Hello,

We are a small company selling parts for model aircraft to pilots who fly by the camera in the nose, directly and through a few hobby dealers. We need a servo-driven pan-and-tilt gimbal for that camera, steered by stick or head tracker. It does not have to stabilise the picture. We expect to sell about 200 a year. The price should sit in the middle of the hobby market, and a pilot must be able to replace broken parts with small hand tools.

The camera is 20 mm wide, 21.2 mm long and 19.5 mm high over the lens, and weighs 8.3 g. It has two M2 threads on each side, 6 mm apart. Its 115 mm cable must reach below the deck. Heavier cameras will follow, so size the drives for 16 g, in 10 g manoeuvres and at 25 m/s.

We want at least 70° of pan each way, 20° of tilt down and 40° up. A 70° pan should take no more than a quarter of a second. Centred and level, without cables, it must stay within 65 mm long, 48 mm wide and 60 mm high, and weigh no more than 28 g with the 8.3 g camera.

It mounts in the usual micro-servo opening, 20.2 × 8.6 mm, with screw holes 25.8 mm apart. Pilots make their own decks, so you may shape the deck around that opening. Power is 5 V and 1 A from the receiver, with ordinary servo signals and plugs.

The camera needs a cover against sun and grass. The pilot should be able to set its angle by hand over about 15°. It is the most visible part of the nose, so it should look like bodywork. The whole thing may lie in a closed car at 60 °C.

Regards

---

**What the flying asks of two small servos**

The opening fixes the pan servo's size. A 4.1 g EMAX ES9051 fits, with a 19.7 × 8.3 mm case and ear holes 25.8 mm apart. It gives 0.078 N·m at stall and 667°/s unloaded. I take a third of stall, 0.026 N·m, as its steady rating. A second one drives the tilt, so one spare serves both axes.

The 16 g camera weighs 1.6 N at 10 g. The dynamic pressure at 25 m/s is 383 Pa. On about 1,530 mm² of cover, with a lift coefficient of 1, that gives 0.6 N of lift.

**Where the tilt servo goes**

| Layout | Result at the limits |
|---|---|
| Servo beside the camera, on one axis | Servo with horn 27 mm + camera 20 mm + far arm 2.4 mm = 49.4 mm wide, before any wall holds the servo. Over 48 mm. |
| Camera above the servo | Servo top at 35.2 mm + 1 mm gap + camera 19.5 mm + 6 mm to the roof = 61.7 mm. Over 60 mm. |
| Servo behind the camera, between two arms | 56 mm long, inside 65 mm. Chosen. |

The price is overhang. The camera's middle is about 24 mm ahead of the tilt axis, and the servo must carry that.

| Axis, 16 g camera | Needed | Available |
|---|---|---|
| Tilt, level flight | 0.16 N × 24 mm = 0.004 N·m | 0.026 N·m steady |
| Tilt, 10 g with lift adding | Camera 0.038 + yoke and hood about 0.007 + lift 0.6 N × 34 mm = 0.020; total 0.065 N·m | 0.078 N·m at stall |
| Pan, 10 g sideways with side air | Camera 1.6 N × 22 mm = 0.035 + yoke and hood at most 0.007 + air, taken as 0.6 N at the nose, × 32 mm = 0.019; total 0.061 N·m | 0.078 N·m at stall |

The lift case puts all the lift at the hood's nose, which is the worst place. The 10 g loads exceed the steady rating, so they may only be brief.

**Carrying the head on the pan shaft**

The carrier is a tray that sits on the pan servo's horn and holds the tilt servo. Clamping its floor under the horn's centre screw would be simple, but printed plastic creeps and the joint would loosen. Instead, the centre screw clamps only the horn to its spline. Three 1.4 mm screws from below hold the horn's blades. At stall the outer one carries the most, 78 N·mm × 7 / (7² + 5² + 5²) mm = 5.5 N. They still clamp 1.15 mm of printed floor, so creep there has to be tested. The horn's front blade is cut off, so it fits one way only.

There is no separate pan bearing. That saves pieces and mass, but the servo's journal has 0.06 mm of play over 3.6 mm, so the head can nod by about 1°.

**A second pivot for the tilt**

An arm on the servo side alone would let the picture roll by the same 1° each way. A far arm on a 4 mm aluminium sleeve cuts this to about 0.4°: (0.15 + 0.03) / 26 mm. The sleeve is clamped against a brass insert, so no printed plastic is clamped in that joint.

The yoke must slide 1.75 mm sideways to reach the spline, so there is a 1.9 mm gap at the far arm. A 1.6 mm nylon washer then fills it. The remaining 0.3 mm of slide cannot free the horn's blade, which sits 1.1 mm deep in the near arm.

A crossbar joins the arms between camera and servo. It swings 9.9 mm from the axis, and the carrier's front ear seat ends at 9.3 mm.

**The lowered lens and the deck**

At 25° down, the lens shade reaches 9.0 mm above the bottom of the pan servo. The servo's ears rest at 14.9 mm, so on a flat deck the shade would strike. I ask pilots for a pylon 6.5 mm high under the ears, which leaves 0.6 mm over the deck. The pan shaft's play can take 0.4 mm of that: 26 mm × 0.06 / 3.6. The pylon is 12 mm wide and runs from 10 mm ahead of the pan axis to 21 mm behind it.

**A cover shaped for knocks**

The hood tilts with the camera. Two screws clamp its legs to the yoke. It swings 12° down onto the camera, and 5° up until a tab under each wing stands on the yoke's arm. Without that stop, its rear could be set low enough to meet the carrier when the camera looks up.

A push square to a rear wing tip turns the pan servo back at about 4.5 N: 78 N·mm / (22.9 mm × 0.76). At the wing's root, 18.5 mm forward, a plain 12 × 0.8 mm wall would see 65 MPa, above the roughly 48 MPa of PA12. A keel 2.4 mm deep brings it to about 38 MPa. The keel thins towards the tip, and 8 mm from the tip about 47 MPa remains, so the margin is thin. That doesn't show that the tip survives: the keel must be made deeper there before release. The swept wings and the fin on the ridge give the bodywork look.

**Materials and making at 200 sets a year**

Moulds for three small parts would not pay at this volume. PLA softens near 60 °C, while PETG softens near 80 °C.

| Piece | Material | Process | What it asks of the shape |
|---|---|---|---|
| Carrier | PETG | Filament printing, floor down | 45° undersides at the lip and rear ear gusset; holes drilled to size |
| Yoke | PETG | Filament printing, lower edge down | Layers along the arms; pivot bores drilled in line in one jig |
| Hood | PA12 | Nylon powder printing | 0.8 mm wall; no supports, and nearly equal strength across the layers |
| Horns | Nylon | Come with the servos, trimmed | Pockets to suit |
| Sleeve, insert, thrust washer | Aluminium, brass, nylon | Bought | Standard sizes |
| Screws | Steel | Bought | Pilot or clearance holes |
| Cable grips | Silicone | Bought tube, cut and slit | 3.4 mm bores for 3.5 mm tube |

**Cables across two moving axes**

The camera's cable leaves through a slot in the crossbar and lies in a bow over the tilt servo, which gives the tilt its slack. It joins the tilt servo's lead in a grip behind the carrier's rear wall. Both then make one free turn and pass a second grip in a keyhole in the deck. I estimate that full pan takes 42 of the 48 mm between the grips, and that the camera's cable needs 114 of its 115 mm. Both need a trial fit; if the camera's cable is short, the free turn must give up some of its 6 mm to spare.

**Assembly and repair**

1. Press the hot insert into the carrier. Drop in the pan horn and fit its three screws.
2. Fit the carrier on the pan spline and tighten the centre screw.
3. Lower the tilt servo, slide it under the carrier's lip and fit two ear screws.
4. Bond the tilt horn into the yoke. Bring the yoke in from the front, slide it onto the spline and fit its screw.
5. Add the washer, sleeve and idler screw, then the camera and cables.
6. Pan to 45° and screw the gimbal to the airframe. Fit the hood last, then set the radio's end points.

The tilt servo covers the pan horn's screw, so changing the pan servo means removing the yoke and the tilt servo first. A spare yoke should come with its horn already bonded, and a spare carrier with its insert already pressed in.

**Check against the brief**

| Target | Verdict |
|---|---|
| 65 × 48 × 60 mm | Met: about 56 × 42.5 × 52.1 mm |
| 28 g | Met by estimate: servos 8.2 + camera 8.3 + prints and horns 6.3 + screws and small bought parts 2.4 = 25.2 g |
| Pan 70° each way | To be tested: the layout allows 80°, but this needs the radio's travel widened and enough cable slack |
| Tilt 20° down, 40° up | To be tested: the layout allows 25° and 45°, but with gaps down to 0.2 mm at the deck and 0.5 mm elsewhere, and little spare camera cable; if the shade touches, an end point at 20° down leaves 3.1 mm before play |
| 70° in 0.25 s | To be tested: 0.10 s at unloaded speed |
| 16 g at 10 g and 25 m/s | Met on torque, briefly, for a camera centred 24 mm ahead of the tilt axis: 0.065 of 0.078 N·m; the strength of shafts and prints is to be tested |
| 20 mm camera | Met: pads 20.1 mm apart |
| Camera cable below the deck | To be tested: about 1 mm spare |
| Servo opening | Met, with the pylon: 19.7 × 8.3 mm case in 20.2 × 8.6 mm |
| 5 V, 1 A | To be tested: an estimated 2 × 0.5 A with both stalled leaves no reserve; if more is measured, the buyer must be asked for a larger supply |
| Servo signals and plugs | Met: 50 Hz pulses, three-pin JR plugs |
| Cover against sun and grass, like bodywork | To be judged on a first set |
| Cover angle, 15° | Met: 17°; its friction hold is to be tested |
| 60 °C | To be tested: PETG softens about 20 °C higher, but may creep under its screws |
| Repair with hand tools | Met, if spare yokes come with the horn bonded and spare carriers with the insert fitted |
| Mid-market price | Not costed: servos, prints and handwork must be priced before release |

The weak spots are the 1° nod at the pan shaft, the short camera cable and the wing tips, which will not survive a firm grab. A heavier camera with another screw spacing needs its own yoke.

design.py (build123d, millimetres) builds the pieces and their assembly, and ends with product, the parts list, where each made piece names the folder of its shop programs. Its other words: bodies: what moves as one, the first standing still; joins: how the copies of a body hold; joints: a tree, each at 0 in the pose drawn; holds_by: the pair that keeps a setting, or hand, or load; stops: copies that meet at the end of a range; cables: drawn only; order: each copy with the way it comes from, and how far; show: about six seconds of the product at work; stands: false if it is held, hung or bolted down; mounted: what a wall, door or bench holds; part_of: the larger machine; yearly: how many are made in a year; spec: the ratings, loads, sizes and flows of such a product; drives: what moves each axis; tools: tool points with their payload.

FILE: design.py
"""Two-axis FPV camera gimbal: a printed carrier, yoke and hood on two 4 g servos."""
from math import acos, atan2, cos, degrees, hypot, radians, sin, tan

from build123d import *


# Axes. The pan axis is z, and the lens looks along -x.
TILT_X, TILT_Z = 2, 31
CAMERA_X, CAMERA_Z = -22.9, 1.6  # middle of the camera screws, from the tilt axis
HOOD_X, HOOD_Z = -8.8, 1.7  # hood screws, from the tilt axis
PAN_RANGE, TILT_RANGE, HOOD_RANGE = [-80, 80], [-25, 45], [-12, 5]
LEAD_IN = 0.3
SLIP, POCKET_ROOM = 0.3, 0.2  # room between a print and the servo, and all round a horn

# EMAX ES9051 servo; heights from the bottom of its case
SERVO_L, SERVO_W, SERVO_H, SERVO_R = 19.7, 8.3, 20.1, 0.25
SERVO_FRONT = -SERVO_W / 2
SERVO_REAR = SERVO_FRONT + SERVO_L
SERVO_MID = SERVO_FRONT + SERVO_L / 2
EAR_SPAN, EAR_Z, EAR_T, EAR_CHAMFER = 29.3, 14.9, 1, 1.4
EAR_PITCH, EAR_HOLE = 25.8, 1.6
COLLAR_TOP = 22.7
GEAR_COVERS = [(0, 4.05), (3.2, 3.7), (7, 1.7)]  # place along the case, radius
SEAM, COVER_Z = 0.1, 6.4
SOCKET = 0.5  # how far a cable is drawn into its case or plug
LEAD_Z, CORE_D, CORE_PITCH = 6.8, 0.55, 0.6
LABEL_L, LABEL_H, LABEL_T, LABEL_R, LABEL_Z = 19.4, 19.3, 0.15, 0.6, 10
SPLINE_D, SPLINE_ROOT, SPLINE_TEETH, SPLINE_TOP = 3.9, 3.5, 20, 24.6
JOURNAL_D, JOURNAL_L, JOURNAL_PLAY, OUTPUT_THREAD_L = 4.2, 3.6, 0.06, 5.1
STALL_TORQUE, SERVO_SPEED = 0.078, 667  # N m and degrees a second, at 4.8 V

# Stock horns, each with one cut; heights as on the servo
HUB_D, HUB_TOP, HUB_RECESS, HUB_EDGE = 6.1, 27, 0.4, 0.45
HUB_BOTTOM = 23
BLADE_Z, BLADE_T, BLADE_ROOT, BLADE_TIP = 24, 1.2, 4.4, 3.2
BLADE_TOP = BLADE_Z + BLADE_T
TILT_BLADES = {180: 6.4}  # direction and reach
PAN_BLADES = {0: 8.5, 90: 6.5, 270: 6.5}
CROSS_TOP, CROSS_RECESS = 26.75, 0.7  # the cross horn is flat on top, with a recess for its screw
BLADE_HOLE, BLADE_HOLES = 1.1, (5, 7)
BLADE_SCREWS_AT = [(BLADE_HOLES[1], 0), (0, BLADE_HOLES[0]), (0, -BLADE_HOLES[0])]

# Cross-head screws: thread, length, head, head's height
HORN_SCREW = (2, 6, 4, 0.6)
HOOD_SCREW = (2, 6, 3.8, 1)
IDLER_SCREW = (2, 6, 3.8, 1)
EAR_SCREW = (1.5, 5, 2.6, 0.6)
BLADE_SCREW, BLADE_SCREW_CLEAR = (1.4, 2.3, 2.6, 0.6), 1.5
M2_D, M2_PILOT, M2_CLEAR = 2, 1.6, 2.2
CAP_L, CAP_HEAD_D, CAP_HEAD_H, CAP_KEY = 4, 3.8, 2, 1.5  # ISO 4762 M2 x 4
SLEEVE_D, SLEEVE_L = 4, 4  # round spacer
NUT_D, NUT_H = 3, 2  # brass heat-set insert M2
THRUST_D, THRUST_BORE, THRUST_T = 8, 4.3, 1.6  # nylon washer M4
GRIP_D, GRIP_BORE, GRIP_L = 3.5, 1.8, 3.5  # silicone tube, its bore widened by the cables

# 20 mm camera (DJI O3), from the middle of its screws
CAMERA_W, CAMERA_H, CAMERA_CORNER, CAMERA_BACK_R = 20, 17.7, 3.1, 2.6
CAMERA_FRONT, CAMERA_SEAM, CAMERA_BACK = -6.6, -3.1, 9.5
CAMERA_SCREWS_Z, CAMERA_THREAD_L = (-3, 3), 3.4
CAMERA_EDGE, TONGUE_W = 0.2, 11  # the front shell has a tongue along each side
TONGUE_END = 3
RING_R, RING_BORE_R, RING_FRONT, RING_BLEND, BARREL_END = 9.75, 8.9, -9.5, 0.9, 0.6
PETAL_FRONT, PETAL_TIP, PETAL_ROOT = -11.7, 7.8, 11.2
GLASS_R, GLASS_H, GLASS_SEAT, GLASS_RIM, GLASS_CROWN = 6, 10.6, -7.6, -8.6, -9.4
BEZEL = [(-8.7, RING_BORE_R), (-8.7, 8.4), (-8.2, 8), (-8.2, 7.6), (-8.8, 7.5), (-8.8, 6.9), (-9.3, 6.6), (-9.3, GLASS_R)]
COAX_D, COAX_Z = 1.2, 4

# Carrier, from the tilt axis
SERVO_Y = 9.9  # bottom of the tilt servo's case
FLOOR_TOP, FLOOR_BOTTOM = -SERVO_W / 2, -6.6
RIM_TOP, RIM_CORNER, RIM_LIP = 5.5, 2.5, 0.7
RIM_BEAD, RIM_EDGE, RIM_BLEND = 0.35, 0.3, 0.6
FAR_WALL_IN, FAR_WALL_OUT = SERVO_Y + SLIP, 12.3
REAR_WALL_IN, REAR_WALL_T = SERVO_REAR + SLIP, 1
EAR_SEAT_Y = SERVO_Y - EAR_Z
EAR_BOSS_T, EAR_BOSS_R, EAR_POST_TOP = 1.6, 3.6, 5.1
EAR_HOLES_X = (SERVO_MID - EAR_PITCH / 2, SERVO_MID + EAR_PITCH / 2)
EAR_PILOT, EAR_BARREL_R, EAR_BARREL_L = 1.2, 1.8, 5
SWING_R = 9.3  # the yoke's crossbar swings outside this radius
PAN_PAD_R, PAN_LOBE = 4.6, (6.8, 15.8, 2.2)
HUB_BORE = 6.2  # 0.1 free on a horn's hub, as in the yoke
WINDOW_AT, WINDOW_SIZE, WINDOW_R = (10.8, 2.5), (6, 9), 1.5  # lightens the floor
CLIP_X, CLIP_Y, CLIP_BORE, CLIP_WALL, CLIP_MOUTH = 18.9, 8, 3.4, 1.2, 1.5

# Yoke, from the tilt axis
HUB_R, YOKE_TOP, YOKE_FRONT, YOKE_KNEE, KNEE_R = 4.2, 7.4, -26.4, -6.6, 5
ARM_SLOPE = atan2(YOKE_TOP, YOKE_KNEE) - acos(HUB_R / hypot(YOKE_KNEE, YOKE_TOP))  # where the arm's sloping top meets its round end
PAD_IN, PAD_OUT, PAD_R = CAMERA_W / 2 + 0.05, 11.4, 2.6
ARM_IN, ARM_OUT, ARM_EDGE = 14.2, 16.6, 0.3
RAMP_FRONT, RAMP_REAR, RAMP_HOLLOW_R, RAMP_CROWN_R = -12.9, -8.3, 4, 7
BAR_FRONT, BAR_REAR, BAR_FRONT_R, BAR_REAR_R = -11.8, -9.9, 0.8, 3
BOSS_FRONT, BOSS_L, BOSS_H, BOSS_R, BOSS_BLEND = -10.7, 7.5, 3.6, 0.6, 0.8
BOSS_DEPTH, BOSS_FLARE, BOSS_LEAN = 3.9, 38, 14
HOOD_BARREL_R, HOOD_BARREL_Y = 2, 11.4
SLOT_L = 8.6
RIB_X, RIB_R, RIB_CRUSH = -5.2, 0.6, 0.04  # crush ribs on the flanks of the horn's blade
IDLER_BORE = 4.3  # 0.3 free on the sleeve
COAX_SLOT = 2.4

# Hood, from its screws
HOOD_WALL = 0.8  # the thinnest wall that sintered nylon allows
NOSE_X, RIDGE_Z, ROOF_FALL = -25.4, 15.7, 3
SHOULDER_Y, SHOULDER_R, SHOULDER_SPREAD, WING_FALL = 7.5, 3, 5, 49.5
# Wing corners: along the shoulder from the nose, down the wing from the shoulder, radius
WING = [(-1.1, -9, 0), (0.7, 7.8, 6), (14.3, 17.6, 4), (56.1, 13.7, 0.3), (55.3, 9.6, 2), (36.6, 3.5, 2.5), (34.8, 0, 3), (33.2, -9, 0)]
FIN_H, FIN_FLAT, FIN_L, FIN_TOP_T, FIN_ROOT_T, FIN_FOOT, FIN_LEAN = 3.7, 4.7, 21.5, 0.9, 1.7, 5, 0.3
# Keel under the wing's lower edge: place along the shoulder, depth under the outer face
KEEL = [(27, 0.7), (31, 2.4), (39, 2.4), (54, 0.7)]
KEEL_FOOT, KEEL_CREST = (0.3, 3.6), (1.7, 0.7)  # up the wing from its edge
LEG_R, LEG_FRONT_RISE, LEG_REAR_RISE, LEG_FILLET = 2.4, 40, 55, 0.4
HOOD_EDGE = 0.25
STOP_L, STOP_W = 2.4, 1.8

# Leads and their plugs
PLUG_L, PLUG_W, PLUG_T, PLUG_PITCH = 14, 7.9, 2.6, 2.54  # JR servo plug
COAX_PLUG = (5, 9, 1.6)
PAN_PLUG_X, PAN_PLUG_Y, TAIL_L = 8, 6.4, 4.3
BEND_R, RUN_Z, LEAVE_ANGLE = 4.3, 38.5, 30  # the bundle's bends, its run over the carrier's rear wall, and how it trails aft under the grip
BOW_AT = (4.5, -2.5, 41)  # the bow that gives the tilt its slack
LOOP_X, LOOP_Y, LOOP_R, LOOP_TOP, LOOP_START = 26.5, 19.3, 5.5, 16, -30  # the turn that gives the pan its slack
PYLON_H = 6.5  # the airframe carries the pan servo's ears this far above its deck

SIDES = (-1, 1)
UP = (Align.CENTER, Align.CENTER, Align.MIN)
DOWN = (Align.CENTER, Align.CENTER, Align.MAX)


def side_plane(y):
    """A plane at y on which x and z are drawn as they stand; it faces -y."""
    return Plane.XZ.offset(-y)


def outline(corners):
    """A polygon of (u, v, radius) corners."""
    with BuildSketch(mode=Mode.PRIVATE) as shape:
        with BuildLine():
            Polyline(*[c[:2] for c in corners], close=True)
        make_face()
        for u, v, radius in corners:
            if radius:
                fillet(shape.vertices().sort_by_distance((u, v, 0))[0], radius)
    return shape.sketch


def spline_section():
    with BuildSketch(mode=Mode.PRIVATE) as section:
        step = 180 / SPLINE_TEETH
        Polygon(*[Vector((SPLINE_ROOT if k % 2 else SPLINE_D) / 2, 0).rotate(Axis.Z, k * step) for k in range(2 * SPLINE_TEETH)], align=None)
    return section.sketch


def blades(reaches, room=0):
    """The hub and tapered blades of a horn, or with room their pocket."""
    root, tip = BLADE_ROOT / 2 + room, BLADE_TIP / 2 + room
    with BuildSketch(mode=Mode.PRIVATE) as shape:
        Circle(HUB_D / 2 + room)
        for angle, reach in reaches.items():
            add(outline([(0, -root, 0), (reach + room, -tip, 1), (reach + room, tip, 1), (0, root, 0)]), rotation=angle)
    return shape.sketch


def make_servo_case():
    with BuildPart() as case:
        with BuildSketch():
            with Locations((SERVO_MID, 0)):
                RectangleRounded(SERVO_L, SERVO_W, SERVO_R)
        extrude(amount=SERVO_H)
        # Seams of the covers
        with BuildSketch(Plane.XY.offset(COVER_Z), Plane.XY.offset(EAR_Z - SEAM)):
            with Locations((SERVO_MID, 0)):
                Rectangle(SERVO_L + 1, SERVO_W + 1)
                RectangleRounded(SERVO_L - 2 * SEAM, SERVO_W - 2 * SEAM, SERVO_R - SEAM, mode=Mode.SUBTRACT)
        extrude(amount=SEAM, mode=Mode.SUBTRACT)
        # Mounting ears, for an airframe slot of 20.2 x 8.6
        with BuildSketch(Plane.XY.offset(EAR_Z)) as ears:
            with Locations((SERVO_MID, 0)):
                Rectangle(EAR_SPAN, SERVO_W)
            chamfer(ears.vertices(), EAR_CHAMFER)
            with Locations(*[(x, 0) for x in EAR_HOLES_X]):
                Circle(EAR_HOLE / 2, mode=Mode.SUBTRACT)
        extrude(amount=EAR_T)
        # Collar over the last gears, with the output's plain bearing
        with BuildSketch(Plane.XY.offset(SERVO_H)):
            for x, radius in GEAR_COVERS:
                with Locations((x, 0)):
                    Circle(radius)
        extrude(amount=COLLAR_TOP - SERVO_H)
        with Locations((0, 0, COLLAR_TOP)):
            Hole(JOURNAL_D / 2, JOURNAL_L)
        # Notch that grips the lead
        with BuildSketch(Plane.YZ.offset(SERVO_FRONT)):
            with Locations((0, LEAD_Z)):
                SlotCenterToCenter(2 * CORE_PITCH, CORE_D + SEAM)
        extrude(amount=SOCKET, mode=Mode.SUBTRACT)
    return case.part


def make_servo_output():
    with BuildPart() as output:
        with Locations((0, 0, COLLAR_TOP)):
            Cylinder((JOURNAL_D - JOURNAL_PLAY) / 2, JOURNAL_L, align=DOWN)
        with BuildSketch(Plane.XY.offset(COLLAR_TOP)):
            add(spline_section())
        extrude(amount=SPLINE_TOP - COLLAR_TOP)
        with Locations((0, 0, SPLINE_TOP)):
            Hole(M2_D / 2, OUTPUT_THREAD_L)
    return output.part


def make_servo_label():
    with BuildPart() as label:
        with BuildSketch():
            RectangleRounded(LABEL_L, LABEL_H, LABEL_R)
        extrude(amount=LABEL_T)
    return label.part


def horn(reaches, blade_z, top, recess):
    with BuildPart(mode=Mode.PRIVATE) as part:
        with Locations((0, 0, HUB_BOTTOM)):
            Cylinder(HUB_D / 2, top - HUB_BOTTOM, align=UP)
        with BuildSketch(Plane.XY.offset(blade_z)):
            add(blades(reaches))
            with Locations(*[Vector(r, 0).rotate(Axis.Z, a) for a, reach in reaches.items() for r in BLADE_HOLES if r < reach - BLADE_HOLE]):
                Circle(BLADE_HOLE / 2, mode=Mode.SUBTRACT)
        extrude(amount=BLADE_T)
        with BuildSketch(Plane.XY.offset(HUB_BOTTOM)):
            add(spline_section())
        extrude(amount=SPLINE_TOP - HUB_BOTTOM, mode=Mode.SUBTRACT)
        with Locations((0, 0, top)):
            CounterBoreHole(M2_CLEAR / 2, HORN_SCREW[2] / 2 + 0.05, recess)
    return part.part


def make_pan_horn():
    """A cross horn whose front blade is cut off at the hub, so that it fits its pocket one way only"""
    return horn(PAN_BLADES, CROSS_TOP - BLADE_T, CROSS_TOP, CROSS_RECESS)


def make_tilt_horn():
    with BuildPart() as part:
        add(horn(TILT_BLADES, BLADE_Z, HUB_TOP, HUB_RECESS))
        fillet(part.faces().sort_by(Axis.Z)[-1].outer_wire().edges(), HUB_EDGE)
    return part.part


def make_carrier():
    front, rear = -RIM_TOP, REAR_WALL_IN + REAR_WALL_T
    floor_t = FLOOR_TOP - FLOOR_BOTTOM
    ear_tip = SERVO_MID + EAR_SPAN / 2 + SLIP
    with BuildPart() as carrier:
        with BuildSketch(Plane.XY.offset(FLOOR_BOTTOM)):
            add(outline([(front, EAR_SEAT_Y, 0), (rear, EAR_SEAT_Y, 0), (rear, FAR_WALL_OUT, RIM_CORNER), (front, FAR_WALL_OUT, 0)]))
        extrude(amount=RIM_TOP - FLOOR_BOTTOM)
        # The servo's room leaves floor, rear wall and far wall, with a lip over the case
        with BuildSketch(Plane.YZ.offset(REAR_WALL_IN)):
            lip_y, lip_z = FAR_WALL_IN - RIM_LIP, SERVO_W / 2 + LABEL_T
            add(outline([(EAR_SEAT_Y, FLOOR_TOP, 0), (FAR_WALL_IN, FLOOR_TOP, 0), (FAR_WALL_IN, lip_z, 0), (lip_y, lip_z + RIM_LIP, RIM_BEAD),
                         (lip_y, RIM_TOP, RIM_BEAD), (FAR_WALL_IN, RIM_TOP, 0), (FAR_WALL_IN, RIM_TOP + 1, 0), (EAR_SEAT_Y, RIM_TOP + 1, 0)]))
        extrude(amount=front - REAR_WALL_IN, mode=Mode.SUBTRACT)
        # The far wall's nose is round about the tilt axis
        with BuildSketch(side_plane(FAR_WALL_OUT)):
            Rectangle(RIM_TOP, RIM_TOP, align=(Align.MAX, Align.MIN))
            Circle(RIM_TOP, mode=Mode.SUBTRACT)
        extrude(amount=FAR_WALL_OUT, mode=Mode.SUBTRACT)
        # The rim's outer edge is rounded
        top = carrier.faces().sort_by(Axis.Z)[-1]
        fillet(top.edges().filter_by(lambda e: e.center().X > rear - RIM_EDGE or e.center().Y > FAR_WALL_OUT - RIM_EDGE), RIM_EDGE)
        # Seat of the front ear, inside the crossbar's swing
        with BuildPart():
            with BuildSketch(side_plane(EAR_SEAT_Y)):
                Circle(SWING_R)
                add(outline([(SERVO_FRONT - SLIP, FLOOR_BOTTOM, 0), (SERVO_FRONT - SLIP, EAR_POST_TOP, 1), (-SWING_R, EAR_POST_TOP, EAR_BOSS_R), (-SWING_R, FLOOR_BOTTOM, 0)]), mode=Mode.INTERSECT)
            extrude(amount=-EAR_BARREL_L)
            with BuildSketch(Plane.YZ):
                Polygon((EAR_SEAT_Y + EAR_BOSS_T, EAR_POST_TOP), (EAR_SEAT_Y + EAR_BARREL_L, EAR_BARREL_R), (EAR_SEAT_Y + EAR_BARREL_L, EAR_POST_TOP), align=None)
            extrude(amount=-SWING_R, mode=Mode.SUBTRACT)
        # Seat of the rear ear
        with BuildSketch(side_plane(EAR_SEAT_Y)):
            add(outline([(REAR_WALL_IN, FLOOR_BOTTOM, 0), (ear_tip - floor_t, FLOOR_BOTTOM, 0), (ear_tip, FLOOR_TOP, EAR_BOSS_R), (ear_tip, RIM_TOP, EAR_BOSS_R), (REAR_WALL_IN, RIM_TOP, 0)]))
        extrude(amount=-EAR_BOSS_T)
        # It blends into the rear wall
        with BuildSketch(Plane.XY.offset(EAR_BARREL_R)):
            with Locations((rear, EAR_SEAT_Y + EAR_BOSS_T)):
                Rectangle(RIM_BLEND, RIM_BLEND, align=(Align.MIN, Align.MIN))
            with Locations((rear + RIM_BLEND, EAR_SEAT_Y + EAR_BOSS_T + RIM_BLEND)):
                Circle(RIM_BLEND, mode=Mode.SUBTRACT)
        extrude(amount=RIM_TOP - RIM_EDGE - EAR_BARREL_R)
        # Barrel of the rear ear's screw, on a 45 degree gusset
        with BuildSketch(side_plane(EAR_SEAT_Y)):
            Polygon((rear, -EAR_BARREL_R - (ear_tip - rear)), (ear_tip, -EAR_BARREL_R), (ear_tip, EAR_BARREL_R), (rear, EAR_BARREL_R), align=None)
        extrude(amount=-EAR_BARREL_L)
        with Locations(side_plane(EAR_SEAT_Y)):
            with Locations(*[(x, 0) for x in EAR_HOLES_X]):
                CounterSinkHole(EAR_PILOT / 2, EAR_PILOT / 2 + LEAD_IN, EAR_BARREL_L, 90)
        # Hole of the idler screw's heat-set nut; its lead-in takes the melt, so that the sleeve bears on brass alone
        with Locations(Plane((0, FAR_WALL_OUT, 0), z_dir=(0, 1, 0))):
            CounterSinkHole(NUT_D / 2, NUT_D / 2 + LEAD_IN, FAR_WALL_OUT - SERVO_Y, 90)
        # Pad round the pan horn, and behind the rear wall the clip that takes both cables
        with BuildSketch(Plane.XY.offset(FLOOR_BOTTOM)):
            with Locations((-TILT_X, 0)):
                Circle(PAN_PAD_R)
                RectangleRounded(*PAN_LOBE)
            with Locations((CLIP_X, CLIP_Y)):
                Circle(CLIP_BORE / 2 + CLIP_WALL)
                Rectangle(CLIP_BORE, CLIP_BORE + 2 * CLIP_WALL, align=(Align.MAX, Align.CENTER))
        extrude(amount=floor_t)
        with BuildSketch(Plane.XY.offset(FLOOR_BOTTOM)):
            with Locations((CLIP_X, CLIP_Y)):
                Circle(CLIP_BORE / 2)
                Rectangle(CLIP_BORE, CLIP_MOUTH, align=(Align.MIN, Align.CENTER))
            with Locations(WINDOW_AT):
                RectangleRounded(*WINDOW_SIZE, WINDOW_R)
        extrude(amount=floor_t, mode=Mode.SUBTRACT)
        # The pan horn drops into the floor from above: its blades are screwed down on the pocket's bottom, and the tilt servo covers them
        seat = Plane((-TILT_X, 0, CROSS_TOP - BLADE_T - TILT_Z))
        with BuildSketch(seat):
            add(blades(PAN_BLADES, POCKET_ROOM))
        extrude(amount=EAR_POST_TOP - seat.origin.Z, mode=Mode.SUBTRACT)
        with Locations(seat):
            CounterSinkHole(HUB_BORE / 2, HUB_D / 2 + POCKET_ROOM, floor_t, 60)
            with Locations(*BLADE_SCREWS_AT):
                Hole(BLADE_SCREW_CLEAR / 2, floor_t)
    return carrier.part


def make_yoke():
    touch = (HUB_R * cos(ARM_SLOPE), HUB_R * sin(ARM_SLOPE))
    with BuildPart() as yoke:
        # One arm in plan: from the camera pad it steps out round the servo
        with BuildSketch(Plane.XY.offset(-2 * HUB_R)):
            add(outline([(YOKE_FRONT - 1, 0, 0), (2 * HUB_R, 0, 0), (2 * HUB_R, ARM_OUT, 0), (RAMP_REAR, ARM_OUT, RAMP_CROWN_R), (RAMP_FRONT, PAD_OUT, RAMP_HOLLOW_R), (YOKE_FRONT - 1, PAD_OUT, 0)]))
        extrude(amount=3 * YOKE_TOP)
        # Its outline from the side
        with BuildSketch(Plane.XZ) as side:
            with BuildLine():
                Polyline((0, -HUB_R), (YOKE_FRONT, -HUB_R), (YOKE_FRONT, YOKE_TOP), (YOKE_KNEE, YOKE_TOP), touch)
                ThreePointArc(touch, (HUB_R, 0), (0, -HUB_R))
            make_face()
            fillet(side.vertices().group_by(Axis.X)[0], PAD_R)
            fillet(side.vertices().sort_by_distance((YOKE_KNEE, YOKE_TOP, 0))[0], KNEE_R)
        extrude(amount=-2 * ARM_OUT, mode=Mode.INTERSECT)
        skin = [f for f in yoke.faces() if f.normal_at().Y > 0.3]
        fillet([e for f in skin for e in f.edges() if sum(e in g.edges() for g in skin) == 1], ARM_EDGE)
        # Boss of the hood screw: it carries the arm's face forward over the step
        for depth in (-1, BOSS_DEPTH):
            with BuildSketch(side_plane(ARM_OUT - depth)):
                with Locations((BOSS_FRONT - depth * tan(radians(BOSS_LEAN)), HOOD_Z)):
                    RectangleRounded(BOSS_L, BOSS_H + 2 * depth * tan(radians(BOSS_FLARE)), BOSS_R * (1 + depth / 8), align=(Align.MIN, Align.CENTER))
        loft()
        fillet(yoke.edges(Select.NEW).filter_by_position(Axis.Z, -HUB_R, HOOD_Z + BOSS_DEPTH + LEAD_IN), BOSS_BLEND)
        split(bisect_by=side_plane(ARM_OUT))
        # Rooms of the camera (20 mm standard width) and of the servo, with the crossbar between them
        with BuildSketch(Plane.XY.offset(-2 * HUB_R)):
            add(outline([(YOKE_FRONT - 1, -1, 0), (BAR_FRONT, -1, 0), (BAR_FRONT, PAD_IN, BAR_FRONT_R), (YOKE_FRONT + LEAD_IN, PAD_IN, 0), (YOKE_FRONT - LEAD_IN, PAD_IN + 2 * LEAD_IN, 0)]))
            add(outline([(BAR_REAR, -1, 0), (2 * HUB_R, -1, 0), (2 * HUB_R, ARM_IN, 0), (BAR_REAR, ARM_IN, BAR_REAR_R)]))
        extrude(amount=3 * YOKE_TOP, mode=Mode.SUBTRACT)
        # Inside, a barrel on a gusset lengthens the hood screw's hole
        with BuildSketch(side_plane(ARM_IN + LEAD_IN)):
            out = HOOD_X + HOOD_BARREL_R
            add(outline([(BAR_REAR, HOOD_Z - HOOD_BARREL_R - (out - BAR_REAR), 0), (out, HOOD_Z - HOOD_BARREL_R, 1), (out, HOOD_Z + HOOD_BARREL_R, 1), (BAR_REAR, HOOD_Z + HOOD_BARREL_R, 0)]))
        extrude(amount=ARM_IN + LEAD_IN - HOOD_BARREL_Y)
        # Slot for the camera's screws, and the hood screw's pilot hole
        with BuildSketch(side_plane(ARM_OUT)):
            with Locations((CAMERA_X, CAMERA_Z)):
                SlotOverall(SLOT_L, M2_CLEAR, rotation=90)
        extrude(amount=ARM_OUT, mode=Mode.SUBTRACT)
        with Locations(Plane((HOOD_X, ARM_OUT, HOOD_Z), z_dir=(0, 1, 0))):
            CounterSinkHole(M2_PILOT / 2, M2_PILOT / 2 + LEAD_IN, ARM_OUT - HOOD_BARREL_Y, 90)
        mirror(about=Plane.XZ)
        # Near arm: seat of the horn's hub
        flank = (BLADE_ROOT + (BLADE_ROOT - BLADE_TIP) * RIB_X / TILT_BLADES[180]) / 2
        with BuildSketch(side_plane(-ARM_IN + 1)):
            add(blades(TILT_BLADES, POCKET_ROOM))
            with Locations(*[(RIB_X, side * (flank + RIB_R - RIB_CRUSH)) for side in SIDES]):
                Circle(RIB_R, mode=Mode.SUBTRACT)
        extrude(amount=BLADE_TOP - SERVO_Y - ARM_IN + 1, mode=Mode.SUBTRACT)
        with Locations(Plane((0, -ARM_IN, 0), z_dir=(0, 1, 0))):
            Hole(HUB_BORE / 2, ARM_OUT - ARM_IN)
        # Far arm: bore that runs on the idler sleeve
        with Locations(Plane((0, ARM_OUT, 0), z_dir=(0, 1, 0))):
            CounterSinkHole(IDLER_BORE / 2, IDLER_BORE / 2 + LEAD_IN, ARM_OUT - ARM_IN, 90)
        # In the crossbar, a slot for the camera's cable
        with BuildSketch(Plane.YZ.offset(BAR_FRONT - 1)):
            SlotCenterPoint((0, YOKE_TOP), (0, CAMERA_Z + COAX_Z), COAX_SLOT)
        extrude(amount=BAR_REAR - BAR_FRONT + 2, mode=Mode.SUBTRACT)
    return yoke.part


def make_hood():
    roof, wing, spread = radians(ROOF_FALL), radians(WING_FALL), tan(radians(SHOULDER_SPREAD))
    shoulder = Vector(NOSE_X, SHOULDER_Y, RIDGE_Z - SHOULDER_Y * tan(roof))
    along = Vector(1, spread, -spread * tan(roof)).normalized()
    wing_plane = Plane(shoulder, x_dir=along, z_dir=along.cross(Vector(0, cos(wing), -sin(wing))))
    length, span = WING[3][0] + 4, WING[2][1] + 4

    def section(wall):
        """All that lies under the roof and the wing, wall inside their outer faces."""
        half = (wing - roof) / 2
        y = shoulder.Y - wall / cos(half) * sin(roof + half)
        z = shoulder.Z - wall / cos(half) * cos(roof + half)
        end_y, end_z = y + span * cos(wing), z - span * sin(wing)
        return outline([(y, z, SHOULDER_R - wall), (y - span, z + span * tan(roof), 0), (y - span, end_z, 0), (end_y, end_z, 0)])

    with BuildPart() as hood:
        # Half of the shell: one section, drawn along the shoulder
        with BuildSketch(Plane.YZ.offset(NOSE_X)):
            add(section(0))
        extrude(amount=length, dir=along, both=True)
        with BuildSketch(Plane.YZ.offset(NOSE_X)):
            add(section(HOOD_WALL))
        extrude(amount=length, dir=along, both=True, mode=Mode.SUBTRACT)
        # Outline of the swept wing, cut square to its face
        with BuildSketch(wing_plane):
            add(outline(WING))
        extrude(amount=span, both=True, mode=Mode.INTERSECT)
        # The shell's edge is rounded
        skin = [f for f in hood.faces() if f.normal_at().Z > 0.6 and f.area > length]
        fillet([e for f in skin for e in f.edges() if sum(e in g.edges() for g in skin) == 1 and e.bounding_box().max.Y > 0], HOOD_EDGE)
        # Leg under the wing
        with BuildPart():
            front, rear = radians(LEG_FRONT_RISE), radians(LEG_REAR_RISE)
            reach = LEG_R / cos((front + rear) / 2)
            x, z = reach * sin((rear - front) / 2), -reach * cos((rear - front) / 2)
            with BuildSketch(side_plane(ARM_OUT)):
                add(outline([(x, z, LEG_R), (x + span * cos(rear), z + span * sin(rear), 0), (x - span * cos(front), z + span * sin(front), 0)]))
                Circle(M2_CLEAR / 2, mode=Mode.SUBTRACT)
            extrude(amount=-HOOD_WALL)
            split(bisect_by=wing_plane.offset(-HOOD_WALL / 2), keep=Keep.BOTTOM)
        root = hood.edges().filter_by(GeomType.LINE).filter_by_position(Axis.Y, ARM_OUT + HOOD_WALL - 0.01, ARM_OUT + HOOD_WALL + 0.01)
        fillet(root.filter_by(lambda e: e.length > 4 * LEG_R).sort_by(SortBy.LENGTH)[-1], LEG_FILLET)
        # Keel that stiffens the wing behind the leg
        (u0, v0, _), (u1, v1, _) = WING[2:4]
        for u, depth in KEEL:
            edge = v0 + (v1 - v0) * (u - u0) / (u1 - u0)
            with BuildSketch(Plane(wing_plane.from_local_coords((u, edge)), x_dir=wing_plane.y_dir, z_dir=along)):
                Polygon(*[(-v, -depth) for v in KEEL_CREST], *[(-v, -HOOD_WALL / 2) for v in KEEL_FOOT], align=None)
        loft(ruled=True)
        # Stop under the wing: with the hood raised as far as the tilt allows, it stands on the yoke's arm
        with BuildPart():
            with BuildSketch(side_plane(ARM_OUT - ARM_EDGE)):
                with Locations(Rot(0, 0, HOOD_RANGE[1]) * Pos(-HOOD_X, -HOOD_Z) * Rot(0, 0, degrees(ARM_SLOPE)) * Pos(HUB_R, 0)):
                    Rectangle(span, STOP_L, align=(Align.MIN, Align.MIN))
            extrude(amount=STOP_W)
            split(bisect_by=wing_plane.offset(-HOOD_WALL / 2), keep=Keep.BOTTOM)
        split(bisect_by=Plane.XZ, keep=Keep.BOTTOM)
        mirror(about=Plane.XZ)
        # Fin: a tapered section with a blended root and rounded edges, which runs out into the roof
        with BuildPart() as fin:
            top, sunk = RIDGE_Z + FIN_H, RIDGE_Z - HOOD_WALL / 2
            with BuildSketch(Plane.YZ.offset(NOSE_X - 1)):
                add(outline([(0, sunk, 0), (FIN_FOOT / 2, sunk, 0), (FIN_ROOT_T / 2, RIDGE_Z, 0.8), (FIN_TOP_T / 2, top, 0), (0, top, 0)]))
            extrude(amount=FIN_L + 3)
            with BuildSketch(Plane.XZ):
                add(outline([(NOSE_X, sunk, 0), (NOSE_X + FIN_L + 1.5, sunk, 0), (NOSE_X + FIN_FLAT, top, 3), (NOSE_X - FIN_LEAN, top, 1)]))
            extrude(amount=FIN_FOOT, both=True, mode=Mode.INTERSECT)
            fillet(fin.edges().filter_by(lambda e: e.center().Y > FIN_TOP_T / 2 - 0.01 and e.center().Z > RIDGE_Z + FIN_H / 3), HOOD_EDGE)
            mirror(about=Plane.XZ)
    return hood.part


def make_camera():
    with BuildPart() as camera:
        with BuildSketch(Plane.YZ.offset(CAMERA_FRONT)) as body:
            Rectangle(CAMERA_W, CAMERA_H)
            chamfer(body.vertices(), CAMERA_CORNER)
            fillet(body.vertices(), 2 * CAMERA_EDGE)
        extrude(amount=CAMERA_BACK - CAMERA_FRONT)
        with BuildSketch(Plane.XY):  # rounded back corners
            add(outline([(CAMERA_FRONT - 1, -CAMERA_W / 2, 0), (CAMERA_BACK, -CAMERA_W / 2, CAMERA_BACK_R), (CAMERA_BACK, CAMERA_W / 2, CAMERA_BACK_R), (CAMERA_FRONT - 1, CAMERA_W / 2, 0)]))
        extrude(amount=CAMERA_H, both=True, mode=Mode.INTERSECT)
        with BuildSketch(Plane.XZ):
            add(outline([(CAMERA_FRONT - 1, -CAMERA_H / 2, 0), (CAMERA_BACK, -CAMERA_H / 2, CAMERA_BACK_R - 0.6), (CAMERA_BACK, CAMERA_H / 2, CAMERA_BACK_R - 0.6), (CAMERA_FRONT - 1, CAMERA_H / 2, 0)]))
        extrude(amount=CAMERA_W, both=True, mode=Mode.INTERSECT)
        fillet(camera.faces().sort_by(Axis.X)[0].edges(), CAMERA_EDGE)
        # Blend from the body's corners into the barrel
        with BuildPart():
            with BuildSketch(Plane.XY):
                with Locations((CAMERA_FRONT, RING_R - SEAM)):
                    Rectangle(RING_BLEND, RING_BLEND, align=(Align.MAX, Align.MIN))
                with Locations((CAMERA_FRONT - RING_BLEND, RING_R - SEAM + RING_BLEND)):
                    Circle(RING_BLEND, mode=Mode.SUBTRACT)
            revolve(axis=Axis.X)
            extrude(body.sketch, amount=2 * RING_BLEND, both=True, mode=Mode.INTERSECT)
        # Lens barrel with its bezel and shade
        with BuildSketch(Plane.XY):
            profile = [(GLASS_SEAT, 0, 0), (BARREL_END, 0, 0), (BARREL_END, CAMERA_H / 2 - 0.1, 0), (CAMERA_SEAM + 1, RING_R, 6), (PETAL_FRONT, RING_R, 0), (PETAL_FRONT, RING_BORE_R, 0)]
            add(outline(profile + [(x, r, 0) for x, r in BEZEL] + [(GLASS_SEAT, GLASS_R, 0)]))
        revolve(axis=Axis.X)
        with BuildSketch(Plane.YZ.offset(GLASS_SEAT)):  # lips that mask the glass above and below
            Circle(GLASS_R + SEAM)
            Rectangle(CAMERA_W, GLASS_H, mode=Mode.SUBTRACT)
        extrude(amount=GLASS_RIM - GLASS_SEAT - LEAD_IN)
        with BuildSketch(Plane.XY):  # the shade is cut back to two petals
            add(outline([(RING_FRONT, PETAL_ROOT / 2, 0.8), (RING_FRONT, CAMERA_W, 0), (PETAL_FRONT - 0.2, CAMERA_W, 0), (PETAL_FRONT - 0.2, PETAL_TIP / 2 - 0.15, 0)]))
            mirror(about=Plane.XZ)
        extrude(amount=CAMERA_H, both=True, mode=Mode.SUBTRACT)
        # Rounded edges of the shade
        lip = camera.edges().filter_by(lambda e: e.bounding_box().max.X < RING_FRONT + SEAM)
        fillet(lip.filter_by(lambda e: any(all(abs(hypot((e @ t).Y, (e @ t).Z) - r) < 0.01 for t in (0, 0.5, 1)) for r in (RING_R, RING_BORE_R))), CAMERA_EDGE)
        # Seam between the front and rear shells: across top and bottom, and round the tongue on each side
        with BuildSketch(Plane.YZ.offset(CAMERA_SEAM)):
            Rectangle(2 * CAMERA_W, 2 * CAMERA_W)
            add(offset(body.sketch_local, -SEAM, kind=Kind.INTERSECTION, mode=Mode.PRIVATE), mode=Mode.SUBTRACT)
            Circle(RING_R - 2 * SEAM, mode=Mode.SUBTRACT)
            Rectangle(2 * CAMERA_W, TONGUE_W, mode=Mode.SUBTRACT)
        extrude(amount=SEAM, mode=Mode.SUBTRACT)
        with BuildSketch(*[side_plane(side * CAMERA_W / 2) for side in SIDES]):
            with Locations((CAMERA_SEAM, 0)):
                Rectangle(TONGUE_END - CAMERA_SEAM + SEAM, TONGUE_W + 2 * SEAM, align=(Align.MIN, Align.CENTER))
                Rectangle(TONGUE_END - CAMERA_SEAM, TONGUE_W, align=(Align.MIN, Align.CENTER), mode=Mode.SUBTRACT)
        extrude(amount=1.5 * SEAM, both=True, mode=Mode.SUBTRACT)
        for side in SIDES:
            with Locations(*[Plane((0, side * CAMERA_W / 2, z), z_dir=(0, side, 0)) for z in CAMERA_SCREWS_Z]):
                Hole(M2_D / 2, CAMERA_THREAD_L)
        with Locations(Plane((CAMERA_BACK, 0, COAX_Z), z_dir=(1, 0, 0))):  # cable outlet
            Hole((COAX_D + SEAM) / 2, SOCKET)
    return camera.part


def make_camera_lens():
    with BuildPart() as lens:
        with BuildSketch(Plane.XY):
            with BuildLine():
                Polyline((GLASS_CROWN, 0), (GLASS_SEAT, 0), (GLASS_SEAT, GLASS_R), (GLASS_RIM, GLASS_R))
                TangentArc((GLASS_CROWN, 0), (GLASS_RIM, GLASS_R), tangent=(0, 1))
            make_face()
        revolve(axis=Axis.X)
        Box(2 * CAMERA_W, CAMERA_W, GLASS_H, mode=Mode.INTERSECT)
    return lens.part


def cross_screw(d, length, head_d, head_h):
    with BuildPart() as screw:
        Cylinder(head_d / 2, head_h, align=UP)
        fillet(screw.edges().sort_by(Axis.Z)[-1], 0.1)
        Cylinder(d / 2, length, align=DOWN)
        chamfer(screw.edges().sort_by(Axis.Z)[0], d / 6)
        for plane in (Plane.XZ, Plane.YZ):
            with BuildSketch(plane):
                Polygon((-0.3 * head_d, head_h), (-0.1 * head_d, head_h - d / 2), (0.1 * head_d, head_h - d / 2), (0.3 * head_d, head_h), align=None)
            extrude(amount=0.055 * head_d, both=True, mode=Mode.SUBTRACT)
        # The corners between the recess's wings are broken
        with BuildSketch(Plane.XY.offset(head_h)):
            RegularPolygon(0.18 * head_d, 4)
        extrude(amount=-d / 3, taper=10, mode=Mode.SUBTRACT)
    return screw.part


def make_horn_screw():
    return cross_screw(*HORN_SCREW)


def make_hood_screw():
    return cross_screw(*HOOD_SCREW)


def make_idler_screw():
    return cross_screw(*IDLER_SCREW)


def make_ear_screw():
    return cross_screw(*EAR_SCREW)


def make_blade_screw():
    return cross_screw(*BLADE_SCREW)


def make_camera_screw():
    with BuildPart() as screw:
        Cylinder(CAP_HEAD_D / 2, CAP_HEAD_H, align=UP)
        chamfer(screw.edges().sort_by(Axis.Z)[-1], 0.2)
        Cylinder(M2_D / 2, CAP_L, align=DOWN)
        chamfer(screw.edges().sort_by(Axis.Z)[0], 0.25)
        with BuildSketch(Plane.XY.offset(CAP_HEAD_H)):
            RegularPolygon(CAP_KEY / 2, 6, major_radius=False, rotation=30)
        extrude(amount=-1.1, mode=Mode.SUBTRACT)
    return screw.part


def make_idler_sleeve():
    with BuildPart() as sleeve:
        Cylinder(SLEEVE_D / 2, SLEEVE_L, align=UP)
        chamfer(sleeve.edges().filter_by(GeomType.CIRCLE), LEAD_IN / 2)
        Hole(M2_CLEAR / 2)
    return sleeve.part


def make_idler_nut():
    with BuildPart() as nut:
        Cylinder(NUT_D / 2, NUT_H, align=DOWN)
        Hole(M2_D / 2)
    return nut.part


def make_thrust_washer():
    """It fills the gap at the far arm once the yoke is on its spline, so that the yoke can't slide off the horn's blade"""
    with BuildPart() as washer:
        Cylinder(THRUST_D / 2, THRUST_T, align=UP)
        Hole(THRUST_BORE / 2)
    return washer.part


def make_cable_grip():
    """It is slit, wrapped round both cables and pushed into a 3.4 bore, which squeezes its wall by about 6%"""
    with BuildPart() as grip:
        Cylinder(GRIP_D / 2, GRIP_L, align=DOWN)
        Hole(GRIP_BORE / 2)
        Box(GRIP_D, SEAM, GRIP_L, align=(Align.MIN, Align.CENTER, Align.MAX), mode=Mode.SUBTRACT)
    return grip.part


def make_servo_plug():
    """JR servo plug, keyed by two bevels; it lies on its edge, and the cores enter at x = 0."""
    with BuildPart() as plug:
        with BuildSketch(Plane.YZ) as section:
            Rectangle(PLUG_T, PLUG_W, align=(Align.CENTER, Align.MIN))
            chamfer(section.vertices().group_by(Axis.X)[0], 0.6)
        extrude(amount=PLUG_L)
        for x, size, depth in ((0, 1.6, SOCKET), (PLUG_L, 0.9, -6)):
            with BuildSketch(Plane.YZ.offset(x)):
                with Locations((0, PLUG_W / 2)):
                    with GridLocations(0, PLUG_PITCH, 1, 3):
                        Rectangle(size, size)
            extrude(amount=depth, mode=Mode.SUBTRACT)
    return plug.part


def make_camera_plug():
    """Flat micro-coaxial plug with its contact tongue; the cable enters at x = 0."""
    length, width, height = COAX_PLUG
    with BuildPart() as plug:
        Box(length, width, height, align=(Align.MIN, Align.CENTER, Align.MIN))
        chamfer(plug.edges().filter_by(Axis.Z).group_by(Axis.X)[0], 2)
        with Locations((length, 0, height / 2)):
            Box(1.5, width - 2, 0.6, align=(Align.MIN, Align.CENTER, Align.CENTER))
    return plug.part


TILT = Pos(TILT_X, 0, TILT_Z)
TILT_SERVO = TILT * Pos(0, SERVO_Y, 0) * Rot(90, 0, 0)
CAMERA = TILT * Pos(CAMERA_X, 0, CAMERA_Z)
HOOD = TILT * Pos(HOOD_X, 0, HOOD_Z)
CLIP = TILT * Pos(CLIP_X, CLIP_Y, FLOOR_TOP)
LOOP = Pos(LOOP_X, LOOP_Y) * Rot(0, 0, LOOP_START)
DECK = Pos((LOOP * Pos(BEND_R, -LOOP_R, EAR_Z - PYLON_H)).position)  # where the leads pass into the airframe
PAN_PLUG = Pos(PAN_PLUG_X, PAN_PLUG_Y, 0)
TILT_PLUG = Pos(DECK.position.X - TAIL_L, DECK.position.Y, PLUG_T / 2) * Rot(0, 0, 180) * Rot(90, 0, 0) * Pos(0, 0, -PLUG_W / 2)
CAMERA_PLUG = Pos(DECK.position.X, DECK.position.Y + TAIL_L, 0) * Rot(0, 0, 90)


def facing(side, y, x=0, z=0):
    """The place of a screw whose head stands out on that side, y from the middle."""
    return Pos(x, side * y, z) * Rot(-90 * side, 0, 0)

if __name__ == "__main__":
    case, output, label = make_servo_case(), make_servo_output(), make_servo_label()
    horn_screw, hood_screw, ear_screw, camera_screw = make_horn_screw(), make_hood_screw(), make_ear_screw(), make_camera_screw()
    blade_screw, grip, plug = make_blade_screw(), make_cable_grip(), make_servo_plug()
    assembly = Compound(children=[
        Location() * case,  # Servo case-1
        Location() * output,  # Servo output-1
        facing(-1, SERVO_W / 2, SERVO_MID, LABEL_Z) * label,  # Servo label-1
        Location() * make_pan_horn(),  # Pan horn-1
        Pos(0, 0, CROSS_TOP - CROSS_RECESS) * horn_screw,  # Horn screw-1
        TILT * make_carrier(),  # Carrier-1
        *[Pos(x, y, TILT_Z + FLOOR_BOTTOM) * Rot(180, 0, 0) * blade_screw for x, y in BLADE_SCREWS_AT],  # Blade screw
        CLIP * Rot(0, 0, 180) * grip,  # Cable grip-1
        DECK * grip,  # Cable grip-2
        TILT_SERVO * case,  # Servo case-2
        TILT_SERVO * output,  # Servo output-2
        TILT_SERVO * facing(1, SERVO_W / 2, SERVO_MID, LABEL_Z) * label,  # Servo label-2
        *[TILT_SERVO * Pos(x, 0, EAR_Z + EAR_T) * ear_screw for x in EAR_HOLES_X],  # Ear screw
        TILT_SERVO * make_tilt_horn(),  # Tilt horn-1
        TILT_SERVO * Pos(0, 0, HUB_TOP - HUB_RECESS) * horn_screw,  # Horn screw-2
        TILT * make_yoke(),  # Yoke-1
        TILT * facing(1, FAR_WALL_OUT) * make_idler_nut(),  # Idler nut-1
        TILT * facing(1, FAR_WALL_OUT) * make_thrust_washer(),  # Thrust washer-1
        TILT * facing(1, FAR_WALL_OUT) * make_idler_sleeve(),  # Idler sleeve-1
        TILT * facing(1, FAR_WALL_OUT + SLEEVE_L) * make_idler_screw(),  # Idler screw-1
        CAMERA * make_camera(),  # Camera-1
        CAMERA * make_camera_lens(),  # Camera lens-1
        *[CAMERA * facing(side, PAD_OUT, 0, z) * camera_screw for side in SIDES for z in CAMERA_SCREWS_Z],  # Camera screw
        HOOD * make_hood(),  # Hood-1
        *[HOOD * facing(side, ARM_OUT + HOOD_WALL) * hood_screw for side in SIDES],  # Hood screw
        PAN_PLUG * plug,  # Servo plug-1
        TILT_PLUG * plug,  # Servo plug-2
        CAMERA_PLUG * make_camera_plug(),  # Camera plug-1
    ])

SERVO = "hobby servo EMAX ES9051, digital, 4.1 g, 0.078 N m, 3.6 to 5.3 V"
CAMERA_UNIT = "FPV camera DJI O3, 20 mm, 8.3 g"
CHARCOAL, HORN_GREY = "#38383a plastic", "#b4b4ac plastic"
BLADE_SCREWS = [f"Blade screw-{k + 1}" for k in range(len(BLADE_SCREWS_AT))]


def screw(name, size, pitch, finish):
    """A bought cross-head screw. One with a negative pitch forms its own tight thread; the others have a locking patch."""
    d, length = size[:2]
    lock = ", nylon patch" if pitch > 0 else ""
    return {"bought": f"{name}{d} x {length}, wafer head, cross recess{lock}", "material": "steel", "finish": finish,
            "threads": [{"male": True, "d": d, "pitch": pitch, "from": [0, 0, 0], "to": [0, 0, -length]}]}


FORE, AFT, UPWARD, DOWNWARD = [-1, 0, 0], [1, 0, 0], [0, 0, 1], [0, 0, -1]
CORES = {-1: "yellow plastic", 0: "red plastic", 1: "black plastic"}  # signal, +5 V, ground


def into(plug, *at):
    """The end of a cable, at that place on its plug."""
    return ["base", list((plug * Pos(*at)).position), list(Plane(plug).x_dir)]


def pan_core(k):
    """It leaves the front of the case and turns round its far side."""
    y, turn_x, turn_y = k * CORE_PITCH, SERVO_FRONT - 0.7, 2.7
    return [["base", [SERVO_FRONT + SOCKET, y, LEAD_Z], FORE], ["base", [turn_x, y, LEAD_Z], FORE], ["base", [turn_x - turn_y + y, turn_y, LEAD_Z], [0, 1, 0]],
            ["base", [turn_x, 2 * turn_y - y, LEAD_Z], AFT], into(PAN_PLUG, SOCKET, 0, PLUG_W / 2 - k * PLUG_PITCH)]


def in_bundle(y, z):
    """A strand that lies y and z off the bundle's middle: over the rear wall, through the carrier's grip, round one free turn and through the deck's grip"""
    clip, deck = CLIP.position, DECK.position
    way = [("carrier", Vector(clip.X - BEND_R, clip.Y, RUN_Z), AFT), ("carrier", Vector(clip.X, clip.Y, RUN_Z - BEND_R), DOWNWARD), ("carrier", clip - (0, 0, GRIP_L), DOWNWARD)]
    out = radians(LEAVE_ANGLE)
    way.append(("carrier", clip + (BEND_R * (1 - cos(out)), 0, -GRIP_L - BEND_R * sin(out)), [sin(out), 0, -cos(out)]))
    for quarter in range(4):
        place = LOOP * Rot(0, 0, 90 * quarter) * Pos(LOOP_R, 0, LOOP_TOP + (deck.Z + BEND_R - LOOP_TOP) * quarter / 3)
        way.append(("base", place.position, Plane(place).y_dir))
    way += [("base", deck, DOWNWARD), ("base", deck - (0, 0, GRIP_L), DOWNWARD)]
    points, off, last = [], Vector(0, y, z), Vector(AFT)
    for body, at, heading in way:
        heading = Vector(heading)
        if last.cross(heading).length > 0.1:
            off = off.rotate(Axis((0, 0, 0), last.cross(heading)), last.get_angle(heading))
        points.append([body, list(at + off), list(heading)])
        last = heading
    return points


def tilt_core(k):
    """It leaves the front of the case, turns back over it and joins the camera's cable"""
    x, y, z = TILT_X + SERVO_FRONT, SERVO_Y - LEAD_Z, TILT_Z + k * CORE_PITCH
    radius, ring, angle = RIM_TOP / 2 - k * CORE_PITCH, (GRIP_BORE - CORE_D) / 2, radians(55 * k)
    return [["carrier", [x + SOCKET, y, z], FORE], ["carrier", [x, y, z], FORE], ["carrier", [x - radius, y, z + radius], UPWARD], ["carrier", [x, y, z + 2 * radius], AFT],
            *in_bundle(ring * cos(angle), -ring * sin(angle)), into(TILT_PLUG, SOCKET, 0, PLUG_W / 2 + k * PLUG_PITCH)]


def coax():
    """It leaves by the crossbar's slot, and lies in a bow over the tilt servo"""
    outlet = (CAMERA * Pos(CAMERA_BACK - SOCKET, 0, COAX_Z)).position
    return [["yoke", list(outlet), AFT], ["yoke", [TILT_X + BAR_REAR, 0, outlet.Z], AFT], ["carrier", list(BOW_AT), AFT],
            *in_bundle((COAX_D - GRIP_BORE) / 2, 0), into(CAMERA_PLUG, 0, 0, COAX_PLUG[2] / 2)]


product = {
    "name": "Two-axis micro servo FPV camera gimbal",
    "yearly": 200,
    "pieces": {
        "Carrier": {"folder": "carrier", "material": "PETG", "finish": CHARCOAL},
        "Yoke": {"folder": "yoke", "material": "PETG", "finish": CHARCOAL},
        "Hood": {"folder": "hood", "material": "PA12", "finish": CHARCOAL},
        "Servo case": {"bought": SERVO, "material": "ABS", "finish": "#121212 plastic", "grams": 3.5},  # with motor, gears, potentiometer and board inside
        "Servo output": {"bought": SERVO, "material": "acetal (POM)", "finish": "white plastic", "grams": 0.1,
                         "threads": [{"male": False, "d": M2_D, "pitch": 0.4, "from": [0, 0, SPLINE_TOP], "to": [0, 0, SPLINE_TOP - OUTPUT_THREAD_L]}]},
        "Servo label": {"bought": SERVO, "material": "PET", "finish": "#3c3c3e plastic", "grams": 0.05},
        # Both horns come with the servos; one blade of each is snipped with cutters, and no cut face bears on anything
        "Pan horn": {"bought": "servo cross horn, 3.9 mm spline, trimmed", "material": "PA6", "finish": HORN_GREY, "grams": 0.15},
        "Tilt horn": {"bought": "servo single-arm horn, 3.9 mm spline, trimmed", "material": "PA6", "finish": HORN_GREY, "grams": 0.1},
        "Horn screw": screw("machine screw M", HORN_SCREW, 0.4, "zinc steel"),
        "Hood screw": screw("tapping screw ", HOOD_SCREW, -0.6, "blackened steel"),
        "Idler screw": screw("machine screw M", IDLER_SCREW, 0.4, "blackened steel"),
        "Idler nut": {"bought": f"INSERT M{M2_D}x{NUT_H}", "finish": "brass"},
        "Thrust washer": {"bought": f"plastic washer M4, {THRUST_BORE} x {THRUST_D} x {THRUST_T}, nylon", "material": "PA6", "finish": "black plastic", "grams": 0.07},
        "Blade screw": screw("tapping screw ", BLADE_SCREW, -0.45, "blackened steel"),
        "Ear screw": screw("tapping screw ", EAR_SCREW, -0.5, "blackened steel"),
        "Idler sleeve": {"bought": "round spacer, aluminium, bore 2.2, outside 4, length 4", "material": "aluminium", "finish": "aluminium", "grams": 0.09},
        "Cable grip": {"bought": "silicone tube, outside 3.5, wall 1, cut to length and slit", "material": "silicone", "finish": "black rubber", "grams": 0.03},
        "Camera": {"bought": CAMERA_UNIT, "material": "aluminium", "finish": "#2c2c2e paint", "grams": 7.9,
                   "threads": [{"male": False, "d": M2_D, "pitch": 0.4, "from": [0, side * CAMERA_W / 2, z], "to": [0, side * (CAMERA_W / 2 - CAMERA_THREAD_L), z]}
                               for side in SIDES for z in CAMERA_SCREWS_Z]},
        "Camera lens": {"bought": CAMERA_UNIT, "material": "glass", "finish": "#6a6c70 paint", "grams": 0.4},
        "Camera screw": {"bought": f"ISO4762 M{M2_D}x{CAP_L}", "finish": "stainless steel"},  # fitted with a drop of thread lock
        "Servo plug": {"bought": "JR servo plug, 3 pins at 2.54 mm, 5 V 3 A, crimped on the lead", "material": "PA6", "finish": "black plastic", "grams": 0.3},
        "Camera plug": {"bought": "micro-coaxial plug on the camera's cable", "material": "PA6", "finish": "black plastic", "grams": 0.1},
    },
    "bodies": {
        "base": ["Servo case-1", "Servo label-1", "Cable grip-2"],
        "carrier": ["Carrier-1", "Servo output-1", "Pan horn-1", "Horn screw-1", *BLADE_SCREWS, "Cable grip-1", "Servo case-2", "Servo label-2", "Ear screw-1", "Ear screw-2",
                    "Idler nut-1", "Thrust washer-1", "Idler sleeve-1", "Idler screw-1"],
        "yoke": ["Yoke-1", "Servo output-2", "Tilt horn-1", "Horn screw-2", "Camera-1", "Camera lens-1", *[f"Camera screw-{k}" for k in (1, 2, 3, 4)], "Hood screw-1", "Hood screw-2"],
        "hood": ["Hood-1"],
    },
    "joins": [["Tilt horn-1", "Yoke-1", "glue"],  # epoxy only fills the pocket: ribs and flanks carry the torque, and the thrust washer keeps the blade in
              ["Idler nut-1", "Carrier-1", "press"],  # pressed in hot, flush with the wall's outer face
              ["Cable grip-1", "Carrier-1", "press"]],  # the cables inside it give the squeeze
    # The whole tilt range is free at every setting of the hood
    "joints": [
        {"name": "pan", "type": "hinge", "on": "base", "moves": "carrier", "at": [0, 0, COLLAR_TOP], "axis": [0, 0, 1], "range": PAN_RANGE},
        {"name": "tilt", "type": "hinge", "on": "carrier", "moves": "yoke", "at": list(TILT.position), "axis": [0, 1, 0], "range": TILT_RANGE},
        {"name": "hood angle", "type": "hinge", "on": "yoke", "moves": "hood", "at": list(HOOD.position), "axis": [0, 1, 0], "range": HOOD_RANGE, "holds_by": ["Hood screw-1", "Hood-1"]},  # both screws are slackened to set it, and both clamp it
    ],
    "stops": [{"joint": "hood angle", "at": HOOD_RANGE[0], "between": ["Hood-1", "Camera-1"]}, {"joint": "hood angle", "at": HOOD_RANGE[1], "between": ["Hood-1", "Yoke-1"]}],
    "drives": [{"joint": joint, "by": [f"Servo case-{k}", f"Servo output-{k}"], "rated": STALL_TORQUE / 3, "peak": STALL_TORQUE, "speed": SERVO_SPEED, "brake": False}
               for k, joint in ((1, "pan"), (2, "tilt"))],
    "tools": [{"on": "Camera-1", "at": list((CAMERA * Pos(GLASS_CROWN, 0, 0)).position), "payload_kg": 0.016}],
    # Rail 1: 5 V, 1 A from the aircraft's receiver (the servos take 3.6 to 5.3 V, 0.5 A each at stall; plugs 3 A, cores 0.9 A).
    #   Pan motor and potentiometer: H-bridge and controller inside the servo; pan lead to Servo plug-1.
    #   Tilt motor and potentiometer: the same; tilt lead through both grips to Servo plug-2.
    #   Pulses at 50 Hz, 1.5 ms at centre and 0.01 ms a degree: 0.7 to 2.3 ms for the pan (the radio's travel is widened), 1.25 to 1.95 ms for the tilt.
    # Rail 2: the camera is fed and read by the aircraft's video transmitter, through the coaxial bundle and Camera plug-1.
    # There is no brake, fan or stop button: the radio's end points limit both axes, and its failsafe centres them.
    # Between the grips the bundle is 48 long, and full pan takes 42; the camera's cable needs 114 of its 115.
    "cables": [*[{"d": CORE_D, "finish": finish, "through": way(k)} for way in (pan_core, tilt_core) for k, finish in CORES.items()],
               {"d": COAX_D, "finish": "black rubber", "through": coax()}],
    "order": [
        {"put": ["Servo case-1", "Servo output-1", "Servo label-1"]},
        {"group": "cradle", "steps": [
            {"put": ["Carrier-1"]},
            {"put": ["Idler nut-1"], "from": [0, 1, 0], "travel": 5},
            {"put": ["Pan horn-1"], "from": [0, 0, 1], "travel": 15},
            {"put": BLADE_SCREWS, "from": [0, 0, -1], "travel": 5}]},
        {"put": ["@cradle"], "from": [0, 0, 1], "travel": 8},
        {"put": ["Horn screw-1"], "from": [0, 0, 1], "travel": 20},
        {"put": ["Servo case-2", "Servo output-2", "Servo label-2"], "path": [[0, -RIM_LIP, 0], [0, 0, 20]]},
        {"put": ["Ear screw-1", "Ear screw-2"], "from": [0, -1, 0], "travel": 20},
        {"group": "head", "steps": [
            {"put": ["Yoke-1"]},
            {"put": ["Tilt horn-1"], "path": [[0, 5, 0], [20, 0, 0]]}]},
        {"put": ["@head"], "path": [[0, -1.75, 0], [-25, 0, 0]]},
        {"put": ["Horn screw-2"], "from": [0, -1, 0], "travel": 10},
        {"put": ["Thrust washer-1"], "from": [0, 0, 1], "travel": 12},
        {"put": ["Idler sleeve-1"], "from": [0, 1, 0], "travel": 6},
        {"put": ["Idler screw-1"], "from": [0, 1, 0], "travel": 10},
        {"put": ["Camera-1", "Camera lens-1"], "from": [-1, 0, 0], "travel": 20},
        {"put": ["Camera screw-1", "Camera screw-2"], "from": [0, -1, 0], "travel": 12},
        {"put": ["Camera screw-3", "Camera screw-4"], "from": [0, 1, 0], "travel": 12},
        {"put": ["Cable grip-1"], "path": [[0, 0, -5], [10, 0, 0]]},
        {"put": ["Cable grip-2"], "from": [0, 0, 1], "travel": 5},
        # The gimbal is screwed into the airframe before its hood goes on: panned 45 degrees, it lets a 2.5 mm driver down to both ears
        {"put": ["Hood-1"], "from": [0, 0, 1], "travel": 20},
        {"put": ["Hood screw-1"], "from": [0, -1, 0], "travel": 10},
        {"put": ["Hood screw-2"], "from": [0, 1, 0], "travel": 10},
        {"put": ["Servo plug-1", "Servo plug-2", "Camera plug-1"], "from": [0, 1, 0], "travel": 25},  # they come on their leads
    ],
    "show": [
        {"move": {"pan": -70, "tilt": 10}, "seconds": 1.1},
        {"move": {"pan": 70, "tilt": 10}, "seconds": 1.7},
        {"move": {"pan": 25, "tilt": TILT_RANGE[1]}, "seconds": 1.1},
        {"move": {"pan": -25, "tilt": TILT_RANGE[0]}, "seconds": 1.3},
        {"move": {"pan": 0, "tilt": 0}, "seconds": 0.8},
    ],
    "part_of": "model aircraft",
    "stands": False,
    # The airframe holds the pan servo's ears on a pylon, PYLON_H high and 12 wide, from 10 ahead of the pan axis to 21 behind it, so that the lowered camera clears pylon and deck;
    # behind it the second grip is pushed into a 3.4 keyhole of the deck
    "mounted": ["Servo case-1", "Cable grip-2"],
    "spec": {
        "grams": 24,
        "volts": 5,
        "watts": 5,
        "loads": [{"joint": "pan", "newton_metres": STALL_TORQUE}, {"joint": "tilt", "newton_metres": STALL_TORQUE},
                  {"on": "Camera-1", "newtons": 1.6, "way": DOWNWARD},  # the heaviest camera at 10 g
                  {"on": "Hood-1", "newtons": 0.6, "way": [0, 0, 1]}],  # lift at 25 m/s
    },
}
